**Background**

Wafer fabs rinse and dry wafers in spin rinse dryers. We need a rotor for one: the turning carrier that holds a cassette of 25 wafers, 125 mm across, in the bowl. The shaft rises 10° toward the door. The dryer stops with the cassette's open side up. It rinses slowly at 20 °C, then dries at up to 2,600 rpm in nitrogen at up to 80 °C.

**Goals**

- The cassette goes in by hand through the front, offered up to 3 mm off line.
- Wafers lift no more than 2 mm from their slots as the cassette turns over, and are pressed home above 700 rpm.
- No metal touches a wafer. Surfaces that do touch are renewed by hand, without tools.
- Residual unbalance with a full cassette: at most 180 g mm in each of two planes.
- At 2,600 rpm, the worst point keeps a margin of 1.3 on yield.
- No pocket keeps water.

**Constraints**

- Drive flange: 204 mm across, 35 mm h6 spigot, four 1/4 inch bolts on a 188 mm circle.
- Bowl opening 248 mm. Depth from flange face at most 185 mm. Mass at most 4.2 kg.
- Cassette: 143 mm long, 350 g. It is 152.4 mm over the top flanges, 135 mm over the body and 84 mm over the feet. Pitch is 4.76 mm, the first slot 14.53 mm from the end that enters first. From the wafers' centre, the flanges' outer faces lie 26 mm toward the open side, the feet reach 66 mm the other way, and the centre of mass lies 17 mm that way. Its wall is 3 mm thick outside the wafers.
- Wafers: 445 g a set, with 42.5 mm flats facing the open side. Dummies fill empty slots.
- Wetted by deionised water with traces of acid.
- 200 a year, at a making cost under US$1,200. The maker is a small precision metal shop with no budget for dies or moulds; one fitter builds each rotor.

The designer's answer:

## What 2,600 rpm does to the load

I set the axes from the spin axis, with +y toward the cassette's feet. At 2,600 rpm each g mm off the axis pulls with (2,600π/30)² / 10⁶ = 0.074 N.

Wafers stay in their slots only if their centre lies on the feet side of the axis. At 3 mm, speed outweighs gravity from √(9.81/0.003) = 57 rad/s, or 546 rpm. The cassette's centre of mass is then at 20 mm, and the load is 445 × 3 + 350 × 20 = 8,335 g mm. Unopposed, that shakes the shaft with 618 N; the allowed 180 g mm is 13 N.

## Carrying the cassette

| Choice | Options | Verdict |
|---|---|---|
| Body | Milled from solid | A 245 × 167.5 mm billet weighs 63 kg for a 3.7 kg rotor; fails on cost |
| | Perforated drum | Shades the wafers from the spray and still needs guides inside |
| | Rods standing free on a plate | A support rod sees 1,223 N × 72.5 mm / 170 mm³ = 520 MPa; it yields |
| | **Rods between plate and front ring** | Open to water, and held at both ends |
| Balance | Load's centre of mass on the axis | Moves the wafers 7.5 mm to the wrong side, so speed throws them out |
| | Bolted weights | Crevices hold water |
| | **Cage heavy on the open side** | No extra pieces, but it may never spin empty |
| Wafer stop | Hinged latch | Its pivot holds water |
| | Solid PTFE bars, 12.7 mm | 213 N × 147.5 mm / 8 / 201 mm³ = 20 MPa; PTFE yields near 10 |
| | **Fixed steel cores in PTFE sleeves** | Stiff, soft to the wafer, renewable |

The cassette enters along the axis, so the wafer stops need not open. The shaft's tilt keeps it seated.

## Seven rods around one cassette

All seven are solid 12 mm bar. Tube would save mass, but a pinhole in a weld would let water in.

- **Two support rods** stand 71.5 mm from the wafers' centre: 62.5 wafer, 3 wall, 6 rod. Each pulls with 798 N of its own and 426 N from the load. With fixed ends that is 1,223 × 145 / 12 / 170 = 87 MPa. Plate and ring give a little, so I expect about 105 MPa, still to be tested.
- **Two side rods**, 136 mm apart face to face, guide the 135 mm body. They are the same piece as the support rods.
- **Two ledge rods** have a square rebate for the flanges' corners. The rebates are 153.6 mm apart, which leaves 1.2 mm of play. They hold the cassette when it turns over, and their flat ends stop it 12 mm off the plate, clear of the welds.
- **One top rod** on the open side sets the ring's height, stiffens its wide part and adds counterweight.

Six rods stand 11.5 mm past the ring with 30° lead-ins. The support and side rods' bevels are 13 mm long and the ledge rods' flares 7 mm. The cassette is in line before its first wafer, 14.53 mm back, reaches the rod tips.

## Stopping wafers without marking them

Each sleeve stands 1.25 mm off the wafers, at 29.5° from the open side's centre line. The flat ends at 19.9°, so the sleeve meets the round edge. A wafer lifts 1.25 / cos 29.5° = 1.44 mm.

A core and its sleeve weigh 107 g at 67.5 mm and pull with 535 N. Standing free, the core would see about 420 MPa at its root. Backed by the ring it sees 535 × 147.5 / 8 / 98 = 100 MPa. The ring's notch therefore has all its 0.3 mm of play on the inner side.

The core is 9.4 mm in a 9.53 mm bore, so the middle of a seated sleeve is free. Only its bored ends grip, by 0.1 mm, on a 10 mm root and a 9.7 mm land. The land is 0.17 mm wider than the tube's bore: a hand can push the sleeve over it, but the sleeve can't walk off. In front of the land the mouth flares by 30° a side, 1 mm deep. A straight recess there would face 10° uphill and hold water; the flare falls 20° toward the door. A worn sleeve gets a quarter turn before it is replaced.

## Plate, ring and two-plane balance

The plate is 6 mm thick. At 8 mm it would add 0.74 kg and take the rotor to 4.4 kg, over the limit. Its 245 mm rim leaves room for balance cuts outside the flange.

The 5 mm ring is 33.5 mm wide on the open side, as counterweight. Its narrowest section, behind a ledge rod, is 10.6 mm.

The cage must match the load at both ends as well as in total. Counterbores 16 mm wide and 3.2 mm deep remove 4.8 g each. Four in the ring take off about 1,360 g mm on the open side; two in the plate take off about 880 g mm on the feet side. All open rearward, which is downhill, so they drain. A shallow drilled spot in the ring trims that end of each cage; any spot the plate needs is not drawn.

## Materials and making 200 a year

Titanium resists many acids, though not hydrofluoric, but costs several times as much; 304 is more easily pitted. All steel is 316L, bought to a yield of at least 205 MPa. That it withstands the traces of acid isn't shown; the buyer has yet to name the acids and their strength.

| Piece | Count | Material | Process | What it asks of the shape |
|---|---|---|---|---|
| Drive plate | 1 | 316L | Laser-cut blank, turned and drilled | Blind seats and holes at drill sizes; back and pilot finished after welding |
| Front ring | 1 | 316L | Laser-cut blank, milled | Inside corners that a cutter can reach |
| Guide rod (support, side) | 4 | 316L | Bright bar, faced, bevel milled | One flat bevel |
| Ledge rod | 2 | 316L | Bright bar, rebate and flare milled | Rebate open at the tip; one piece serves both sides |
| Top rod | 1 | 316L | Bright bar, faced | True length |
| Retainer core | 2 | 316L | Drawn bar, centreless ground | One ground profile above the root, which stays as drawn |
| Retainer sleeve | 2 | PTFE | Stock 1/2 × 3/8 inch tube, faced, bored and countersunk | Only the ends fit |

Nothing is bought finished, and nothing needs a die or mould. The four bolts belong to the dryer.

## From jig to balancer

1. Lay the plate down, stand the seven rods in their 4 mm seats and square them with a cassette-shaped jig.
2. Lower the ring over the tips. Tack, then TIG weld opposite joints in turn, closed all round.
3. Drop the cores through the ring into their seats, hold each in a split bush of the sleeve's diameter against the back of its notch, weld and dress flush.
4. True the plate's back, bore the pilot and cut the plate's two counterbores.
5. Balance in two planes with trial sleeves and a full cassette.
6. Remove the sleeves and electropolish 5 to 10 µm off each face. More would loosen the pilot and the sleeves.
7. Push on clean sleeves and recheck the balance.

## Check against the brief

| Target | Verdict |
|---|---|
| Enters 3 mm off line | To be tested; the flares lead in 4.0 mm, the bevels 7.5 mm |
| Wafer lift 2 mm | Met as drawn: 1.44 mm, with the flats facing the open side. A wafer 0.5 mm under size also sits at least 0.25 mm deeper, which makes it about 2.0 mm and leaves nothing for the scatter of welds and cassette. That scatter must be gauged before release, and the sleeves set closer to suit |
| Pressed home above 700 rpm | Met: from 546 rpm, once they have dropped home in an upright half-turn |
| No metal on wafers | Met: the cassette's 3 mm wall keeps them off the support rods, and the sleeves stop them short of the ring, 4 mm away |
| Renewal by hand | To be tested; I expect a pull of about 50 N |
| 180 g mm in each plane | To be tested on the balancer; estimated under 100 |
| Margin 1.3 on yield | To be tested; I expect up to 140 MPa at weld toes, a margin of 1.46 cold and about 1.3 at 80 °C, where the steel yields sooner. That leaves nothing in hand: the steel must be certified to 1.3 × 140 = 182 MPa at 80 °C, or the toes' stress brought down. The sleeves' creep in the ring must be measured hot, to set when they are turned |
| No water pockets | Not met as drawn, and the rest is to be tested. Every seat is welded shut, and the counterbores and the sleeves' flared mouths drain, but the bolt holes' 0.3 mm of clearance a side can hold water under the washers. The pilot's fit is open to the front too, and a spigot shorter than 6 mm would leave a recess facing uphill; the buyer must give its length, and the fit needs a seal. At 80 °C each sleeve grows 1.1 mm over its land, which leaves that much straight bore behind the flare, and at worst tolerances its grip can fall to nothing, though the rinse is cold; the tolerances of root, land and bored ends must be tightened until some grip is left. Before release, the bolt holes must be sealed at the washers and at the flange face, without tilting the plate. Still to be worked out is a seal that fits within 8 mm of the bolt's centre, where the top rod's weld and the flange's rim lie, and that lets steel meet steel |
| Flange fit | Met: 35 mm pilot, four 7 mm holes on 188 mm |
| 248 mm opening | Met: 245 mm, 1.5 mm a side |
| Depth 185 mm | Met: 167.5 mm |
| Mass 4.2 kg | Met: 3.7 kg |
| Cost under US$1,200 | Not costed; served by stock bar and tube, flat blanks and shared rods. Material, shop hours, polishing and balancing must be priced before release |

Trade-offs, and what they leave open:

- The balance suits one load. A cassette 10 g heavier adds 200 g mm over the two planes, and each missing wafer takes away 53. Even a perfectly trimmed cage allows only 2 × 180 / 20 = 18 g, so the buyer must say how far the cassettes' masses differ. Empty, the cage must not spin: at 2,600 rpm it would shake the shaft with the full 618 N. Before the rotor is released, the dryer therefore needs an unbalance switch that cuts the drive while an empty cage is still turning slowly; its trip level has to be tested. The model still lacks this switch and the seals of the bolt holes and the pilot.
- The ring presses each sleeve with 3/8 × 535 = 200 N. Warm PTFE dents there, which raises the core's stress; I expect about 122 MPa after 0.15 mm of creep.
- The bolts sit at 94 mm radius, under the ring's 97 mm rim. The wrench extension must lean out about 4°, with a swivel socket. The top rod's weld leaves 8 mm of radius for the nearest washer.
- A dropped rotor must be rebalanced.

design.py (build123d, millimetres) builds the pieces and their assembly, and ends with product, the parts list, where each made piece names the folder of its shop programs. Its other words: bodies: what moves as one, the first standing still; joins: how the copies of a body hold; order: each copy with the way it comes from, and how far; show: about six seconds of the product at work; stands: false if it is held, hung or bolted down; mounted: what a wall, door or bench holds; spins: how it spins; part_of: the larger machine; yearly: how many are made in a year; spec: the ratings, loads, sizes and flows of such a product.

FILE: design.py
"""Four-bolt rotor of a spin rinse dryer, for one cassette of 25 wafers of 125 mm."""
from math import copysign, cos, hypot, pi, radians, sin, tan

from build123d import *


# The load. In the dryer the axis lies about 10 degrees above level, which seats the cassette, and at rest -y points up.
WAFER_D = 125  # SEMI M1 wafer
WAFER_OFFSET = 3  # off the axis, so that speed presses the wafers into their slots
WAFER_GAP = 1.25  # from wafer edge to sleeve at rest
CASSETTE_W = 152.4  # assumed over the top flanges of a SEMI E1 type 125 mm cassette
CASSETTE_PLAY = 1.2  # outlasts the scatter of welding and of the moulded cassette
CASSETTE_WALL = 3  # assumed between the wafers' edges and the support rods; a rotor takes one model of cassette only
WAFERS_GRAMS, CASSETTE_GRAMS = 445, 350  # 25 wafers, and the PFA cassette as assumed
CASSETTE_Y = 20  # the cassette's centre of mass, off the axis and halfway along it
LOAD = WAFERS_GRAMS * WAFER_OFFSET + CASSETTE_GRAMS * CASSETTE_Y  # g mm toward +y; the cage is its counterweight and never spins empty
RPM = 2600

# Finish
POLISH_MIN, POLISH_MAX = 5, 10  # microns electropolished off each steel face; more would loosen the pilot and the sleeves

# Drive plate
PLATE_D, PLATE_T = 245, 6
RIM_R = 1  # on the rims of plate and ring
EDGE = 0.4  # chamfer on rod ends and on the pilot bore
PILOT_D = 35  # H7 as polished, for a spigot on the dryer's four-bolt drive flange
BOLT_D, BOLT_CIRCLE, BOLTS = 7, 188, 4  # clear for the flange's 1/4 inch bolts
SEAT_DEPTH, SEAT_PLAY = 4, 0.1  # blind seats set the heights of rods and cores, and are sealed by the weld round each foot
PREP_D, PREP_ANGLE = 13, 60  # groove round each core, which its weld fills flush for the sleeve to stand on

# Front ring
RING_D, RING_T = 194, 5
ROOM = 145  # from plate to ring; all 25 wafers lie between them
RING_Z = PLATE_T + ROOM
FOOT_W, FOOT_Y, FOOT_R = 91, 71.5, 6  # step of the opening for the cassette's feet
FLANK_W, FLANK_Y, FLANK_R = 140, 52, 9  # step for its walls
WAIST_R = 83  # room for its top flanges
LOBE_Y, LOBE_R = 27, 15
ARCH_R = 66.5  # over the wafers
NOTCH_PLAY, LIP_R = 0.2, 0.5
SLEEVE_PLAY = 0.3  # in the notch, for the tube's tolerance and its growth at 80 C; none of it lies behind the sleeve

# Balance. Counterbores, which open rearward and drain, bring cage and load to under 100 g mm in each of two planes; 180 is allowed.
RELIEF_D, RELIEF_DEPTH, RELIEF_R = 16, 3.2, 2  # sized for this load
RING_RELIEF_R, RING_RELIEF_ANGLES = 84, (-45, -14, 14, 45)  # in the ring's back, from -y
PLATE_RELIEF_R, PLATE_RELIEF_ANGLES = 111, (-35, 35)  # in the plate's back, from +y, outside the dryer's flange
RING_RELIEFS = [(RING_RELIEF_R * sin(radians(a)), -RING_RELIEF_R * cos(radians(a))) for a in RING_RELIEF_ANGLES]
PLATE_RELIEFS = [(PLATE_RELIEF_R * sin(radians(a)), PLATE_RELIEF_R * cos(radians(a))) for a in PLATE_RELIEF_ANGLES]
SPOT_AT, SPOT_D, SPOT_ANGLE = (-41.5, -71), 12, 140  # trim spot, drilled on the balancer; its place differs from rotor to rotor
SPOT_DEPTH = SPOT_D / 2 / tan(radians(SPOT_ANGLE / 2))

# Rods
ROD_D = 12  # solid, so that they trap no water
TIP = 11.5  # above the ring
ROD_L = SEAT_DEPTH + ROOM + RING_T + TIP
TOP_ROD_L = SEAT_DEPTH + ROOM
LEAD_ANGLE = 30  # of bevels and flares, from the axis
BEVEL_H, FLARE_H = 13, 7
REBATE_R = 1
STOP_H = 12  # the rebate's flat end stops the cassette, above the foot's weld and its worst bending
RUNOUT_R = 1.5  # no larger than the moulded edges of the flange, which so lands on the flat
SUPPORT_R, SUPPORT_ANGLE = WAFER_D / 2 + CASSETTE_WALL + ROD_D / 2, 43.5  # about the wafers' centre
SUPPORT_X = SUPPORT_R * sin(radians(SUPPORT_ANGLE))
SUPPORT_Y = WAFER_OFFSET + SUPPORT_R * cos(radians(SUPPORT_ANGLE))
SUPPORT_TURN = 55  # the bevel's way, from the cassette's width
SIDE_X, SIDE_Y, SIDE_TURN = 74, 26.5, 5
LEDGE_X, LEDGE_Y = (CASSETTE_W + CASSETTE_PLAY) / 2, -23.5
TOP_Y = -78.5

# Retainers. Each sleeve grips its core at both ends, which shuts the water out; a hand slides it on, turns it and pulls it off.
SLEEVE_D, SLEEVE_BORE, SLEEVE_R = 12.7, 9.53, 0.8  # stock 1/2 x 3/8 inch PTFE tube, the only part of the rotor that touches a wafer
SLEEVE_L = ROOM + RING_T + 4
SLEEVE_LEAD, SOCKET_LEAD = 0.2, 0.8  # chamfers that find the ring's notch, and clear the blend of the core's weld
CORE_D, CORE_L = 9.4, SEAT_DEPTH + SLEEVE_L  # clear in the tube as extruded
ROOT_D, ROOT_L = 10, 10  # the bar as drawn, where it bends most; it anchors the sleeve's foot
LAND_D, LAND_L = 9.7, 1.5  # seals the sleeve's head; wider than the tube's bore, so the sleeve can't walk off
RAMP, TIP_D = 1, 9.1  # length of the slopes beside root and land, and the lead-in at the tip
TIGHT = 0.1  # of the sleeve's bored ends on root and land
SOCKET_L, MOUTH_L = ROOT_L + 2 * RAMP, 4.5  # those ends; the mouth lets the warm sleeve grow 1.1 over the land
MOUTH_ANGLE = 60  # of the mouth's flare, which reaches down to the land and drains in spite of the shaft's tilt
LAND_Z = SLEEVE_L - RAMP - LAND_L
CORE_PROFILE = [(d / 2, SEAT_DEPTH + z) for d, z in [
    (ROOT_D, ROOT_L), (CORE_D, ROOT_L + RAMP), (CORE_D, LAND_Z - RAMP), (LAND_D, LAND_Z), (LAND_D, LAND_Z + LAND_L), (TIP_D, SLEEVE_L)]]
RETAINER_R, RETAINER_ANGLE = WAFER_D / 2 + WAFER_GAP + SLEEVE_D / 2, 29.5  # about the wafers' centre
RETAINER_X = RETAINER_R * sin(radians(RETAINER_ANGLE))
RETAINER_Y = WAFER_OFFSET - RETAINER_R * cos(radians(RETAINER_ANGLE))

# Places as (x, y), each with the turn of its rod
GUIDES = {(-SUPPORT_X, SUPPORT_Y): -SUPPORT_TURN, (SUPPORT_X, SUPPORT_Y): 180 + SUPPORT_TURN,
          (-SIDE_X, SIDE_Y): -SIDE_TURN, (SIDE_X, SIDE_Y): 180 + SIDE_TURN}
LEDGES = {(-LEDGE_X, LEDGE_Y): 0, (LEDGE_X, LEDGE_Y): 90}
SEATS = [*GUIDES, *LEDGES, (0, TOP_Y)]
RETAINERS = [(-RETAINER_X, RETAINER_Y), (RETAINER_X, RETAINER_Y)]
INWARD = 1 - SLEEVE_PLAY / 2 / hypot(RETAINER_X, RETAINER_Y)  # the notch backs the sleeve from rest
NOTCHES = {at: ROD_D + NOTCH_PLAY for at in [*GUIDES, *LEDGES]} | {(x * INWARD, y * INWARD): SLEEVE_D + SLEEVE_PLAY for x, y in RETAINERS}

STANDING = (Align.CENTER, Align.CENTER, Align.MIN)


def relief():
    with BuildPart() as counterbore:
        Cylinder(RELIEF_D / 2, RELIEF_DEPTH, align=STANDING)
        fillet(counterbore.edges().sort_by(Axis.Z)[-1], RELIEF_R)
    return counterbore.part


def make_drive_plate():
    with BuildPart() as plate:
        Cylinder(PLATE_D / 2, PLATE_T, align=STANDING)
        fillet(plate.edges().filter_by(GeomType.CIRCLE), RIM_R)
        Hole(PILOT_D / 2)
        chamfer(plate.edges(Select.LAST).filter_by(GeomType.CIRCLE), EDGE)
        with PolarLocations(BOLT_CIRCLE / 2, BOLTS):
            Hole(BOLT_D / 2)
        with Locations(Plane.XY.offset(PLATE_T)), Locations(*SEATS):
            Hole((ROD_D + SEAT_PLAY) / 2, SEAT_DEPTH)
        with Locations(Plane.XY.offset(PLATE_T)), Locations(*RETAINERS):
            Hole((ROOT_D + SEAT_PLAY) / 2, SEAT_DEPTH)
        with BuildSketch(Plane.XY.offset(PLATE_T)), Locations(*RETAINERS):
            Circle(PREP_D / 2)
        extrude(amount=-SEAT_DEPTH, taper=PREP_ANGLE / 2, mode=Mode.SUBTRACT)
        with Locations(*PLATE_RELIEFS):
            add(relief(), mode=Mode.SUBTRACT)
    return plate.part


def ring_opening():
    """The cassette's outline, with a notch for each sleeve and each rod but the top one."""
    with BuildSketch() as opening:
        Circle(WAIST_R)
        Rectangle(RING_D, 2 * LOBE_Y, mode=Mode.INTERSECT)
        RectangleRounded(FLANK_W, FLANK_Y, FLANK_R, align=(Align.CENTER, Align.MIN))
        RectangleRounded(FOOT_W, FOOT_Y, FOOT_R, align=(Align.CENTER, Align.MIN))
        with Locations((0, WAFER_OFFSET)):
            Circle(ARCH_R)
        fillet([v for v in opening.vertices() if abs(v.Y + LOBE_Y) < 0.01 and abs(v.X) < ARCH_R], LOBE_R)
        for at, d in NOTCHES.items():
            with Locations(at):
                Circle(d / 2)
        lips = [v for v in opening.vertices() for at, d in NOTCHES.items() if abs(v.distance_to((*at, 0)) - d / 2) < 0.01]
        fillet(lips, LIP_R)
    return opening.sketch


def make_front_ring():
    opening = ring_opening()
    with BuildPart() as ring:
        Cylinder(RING_D / 2, RING_T, align=STANDING)
        fillet(ring.edges().filter_by(GeomType.CIRCLE), RIM_R)
        extrude(opening, RING_T, mode=Mode.SUBTRACT)
        with Locations(*RING_RELIEFS):
            add(relief(), mode=Mode.SUBTRACT)
        with Locations((*SPOT_AT, RING_T - SPOT_DEPTH)):
            Cone(0, SPOT_D / 2, SPOT_DEPTH, align=STANDING, mode=Mode.SUBTRACT)
    return ring.part


def bar(length):
    with BuildPart() as rod:
        Cylinder(ROD_D / 2, length, align=STANDING)
        chamfer(rod.edges().filter_by(GeomType.CIRCLE), EDGE)
    return rod.part


def make_top_rod():
    return bar(TOP_ROD_L)


def make_guide_rod():
    """The bevel, toward +x, leads the cassette in."""
    with BuildPart() as rod:
        add(bar(ROD_L))
        with BuildSketch(Plane.XZ), Locations((ROD_D / 2, ROD_L)):
            Polygon((0, 0), (-BEVEL_H * tan(radians(LEAD_ANGLE)), 0), (0, -BEVEL_H), align=None)
        extrude(amount=ROD_D, both=True, mode=Mode.SUBTRACT)
    return rod.part


def make_ledge_rod():
    """The rebate, toward +x and +y, takes the corner of the cassette's top flange."""
    with BuildPart() as rebate:
        Box(ROD_D, ROD_D, ROD_L, align=Align.MIN)
        fillet(rebate.edges().filter_by(Axis.Y).group_by(Axis.X)[0].sort_by(Axis.Z)[0], RUNOUT_R)
        fillet(rebate.faces().sort_by(Axis.Y)[0].edges(), REBATE_R)
    with BuildPart() as rod:
        add(bar(ROD_L))
        with Locations((0, 0, SEAT_DEPTH + STOP_H)):
            add(rebate.part, mode=Mode.SUBTRACT)
        with BuildSketch(Plane.XY.offset(ROD_L - FLARE_H)):
            RectangleRounded(ROD_D, ROD_D, REBATE_R, align=Align.MIN)
        extrude(amount=FLARE_H, taper=-LEAD_ANGLE, mode=Mode.SUBTRACT)
    return rod.part


def make_retainer_core():
    with BuildPart() as core:
        with BuildSketch(Plane.XZ):
            Polygon((0, 0), (ROOT_D / 2 - EDGE, 0), (ROOT_D / 2, EDGE), *CORE_PROFILE, (0, CORE_L), align=None)
        revolve(axis=Axis.Z)
    return core.part


def make_retainer_sleeve():
    with BuildPart() as sleeve:
        Cylinder(SLEEVE_D / 2, SLEEVE_L, align=STANDING)
        fillet(sleeve.edges().sort_by(Axis.Z)[-1], SLEEVE_R)
        chamfer(sleeve.edges().sort_by(Axis.Z)[0], SLEEVE_LEAD)
        with Locations((0, 0, SLEEVE_L)):
            CounterBoreHole(SLEEVE_BORE / 2, (LAND_D - TIGHT) / 2, MOUTH_L)
            CounterSinkHole(CORE_D / 2, (LAND_D - TIGHT) / 2 + RAMP * tan(radians(MOUTH_ANGLE / 2)), MOUTH_L, MOUTH_ANGLE)
        with Locations(Rot(180, 0, 0)):
            CounterSinkHole((ROOT_D - TIGHT) / 2, (ROOT_D - TIGHT) / 2 + SOCKET_LEAD, SOCKET_L, 90)
    return sleeve.part


if __name__ == "__main__":
    guide, ledge, core, sleeve = make_guide_rod(), make_ledge_rod(), make_retainer_core(), make_retainer_sleeve()
    seat_z = PLATE_T - SEAT_DEPTH
    assembly = Compound(children=[
        Location((0, 0, 0)) * make_drive_plate(),  # Drive plate-1
        Location((0, 0, RING_Z)) * make_front_ring(),  # Front ring-1
        *[Location((*at, seat_z), turn) * guide for at, turn in GUIDES.items()],  # Guide rod
        *[Location((*at, seat_z), turn) * ledge for at, turn in LEDGES.items()],  # Ledge rod
        Location((0, TOP_Y, seat_z)) * make_top_rod(),  # Top rod-1
        *[Location((*at, seat_z)) * core for at in RETAINERS],  # Retainer core
        *[Location((*at, PLATE_T)) * sleeve for at in RETAINERS],  # Retainer sleeve
    ])

STEEL = {"material": "stainless steel 316L", "finish": "polished stainless steel"}
RODS = ["Guide rod-1", "Guide rod-2", "Guide rod-3", "Guide rod-4", "Ledge rod-1", "Ledge rod-2", "Top rod-1"]
CORES, SLEEVES = ["Retainer core-1", "Retainer core-2"], ["Retainer sleeve-1", "Retainer sleeve-2"]
COPIES = ["Drive plate-1", "Front ring-1", *RODS, *CORES, *SLEEVES]
FLUNG_GRAMS = {"Guide rod": 146, "Ledge rod": 115, "Top rod": 134, "Retainer core": 107}  # each by itself, the core with its sleeve
# What leans on a rod besides, in g mm sideways and toward +y: the whole load on the support rods, the cassette's walls on the others
LEANS = {SUPPORT_X: (LOAD / 2 * tan(radians(SUPPORT_ANGLE)), LOAD / 2), SIDE_X: (2700, 0), LEDGE_X: (850, 0)}
RING_PULL = 3000  # g mm toward -y, of its wide segment
NEWTONS = (RPM * pi / 30) ** 2 / 1e6  # for each g mm


def flung(copy, x, y):
    """The pull at the rated speed of a rod and what leans on it."""
    grams, (sideways, along_y) = FLUNG_GRAMS[copy.rpartition("-")[0]], LEANS.get(abs(x), (0, 0))
    pull = Vector(grams * x + copysign(sideways, x), grams * y + along_y) * NEWTONS
    return {"on": copy, "newtons": round(pull.length), "way": list(pull.normalized()), "at": [x, y, PLATE_T + ROOM / 2]}


product = {
    "name": "Spin rinse dryer rotor",
    "yearly": 200,
    "part_of": "spin rinse dryer",
    "stands": False, "mounted": ["Drive plate-1"],  # bolted to the drive flange, which turns it
    "pieces": {
        "Drive plate": {"folder": "drive_plate", **STEEL},
        "Front ring": {"folder": "front_ring", **STEEL},
        "Guide rod": {"folder": "guide_rod", **STEEL},
        "Ledge rod": {"folder": "ledge_rod", **STEEL},
        "Top rod": {"folder": "top_rod", **STEEL},
        "Retainer core": {"folder": "retainer_core", **STEEL},
        "Retainer sleeve": {"folder": "retainer_sleeve", "material": "PTFE", "finish": "white plastic"},
    },
    "bodies": {"rotor": COPIES},
    # TIG with 316L filler, shut all round: 2.5 fillets at both ends of each rod, but 1.5 at the top rod's foot, beside a bolt's washer;
    # each core's groove is fused 3 deep and dressed flush, with R0.8 into the core. The welder's beads are undrawn
    "joins": [*[[rod, disc, "weld"] for rod in RODS for disc in ("Drive plate-1", "Front ring-1")],
              *[[core, "Drive plate-1", "weld"] for core in CORES],
              *[[sleeve, core, "press"] for sleeve, core in zip(SLEEVES, CORES)]],
    "spins": {"axis": [0, 0, 1], "at": [0, 0, 0]},
    "order": [{"put": ["Drive plate-1"]},
              # A jig shaped like the cassette squares the rods, turns their bevels and rebates, and carries the ring level
              {"put": RODS, "from": [0, 0, 1], "travel": 20},
              {"put": ["Front ring-1"], "from": [0, 0, 1], "travel": 30},
              # The cores are welded last, each held by a split steel bush against the back of its notch
              {"put": CORES, "from": [0, 0, 1], "travel": CORE_L + 10},
              # Here the plate's back is trued, and the cage trimmed in two planes with trial sleeves and its load, then electropolished
              {"put": SLEEVES, "from": [0, 0, 1], "travel": SLEEVE_L + 10}],
    "show": [{"move": {"spin": 360}, "seconds": 3}, {"move": {"spin": 1440}, "seconds": 3}],
    "spec": {"size": [PLATE_D, PLATE_D, RING_Z + RING_T + TIP], "grams": 3700, "rpm": RPM, "wafer": WAFER_D, "range_c": [20, 80],
             "wetted": COPIES, "meets": ["DI water", "N2"],
             "loads": [*[flung(copy, *at) for copy, at in zip(RODS + CORES, SEATS + RETAINERS)],
                       {"on": "Front ring-1", "newtons": round(RING_PULL * NEWTONS), "way": [0, -1, 0], "at": [0, TOP_Y, RING_Z + RING_T]}],
             "mates": [["Drive plate-1", f"PCD {BOLT_CIRCLE}"], ["Drive plate-1", f"pilot bore {PILOT_D}"],
                       *[[rod, f"cassette {WAFER_D}"] for rod in RODS if rod != "Top rod-1"],
                       *[[sleeve, f"edge stop for {WAFER_D} mm wafers"] for sleeve in SLEEVES]]},
}
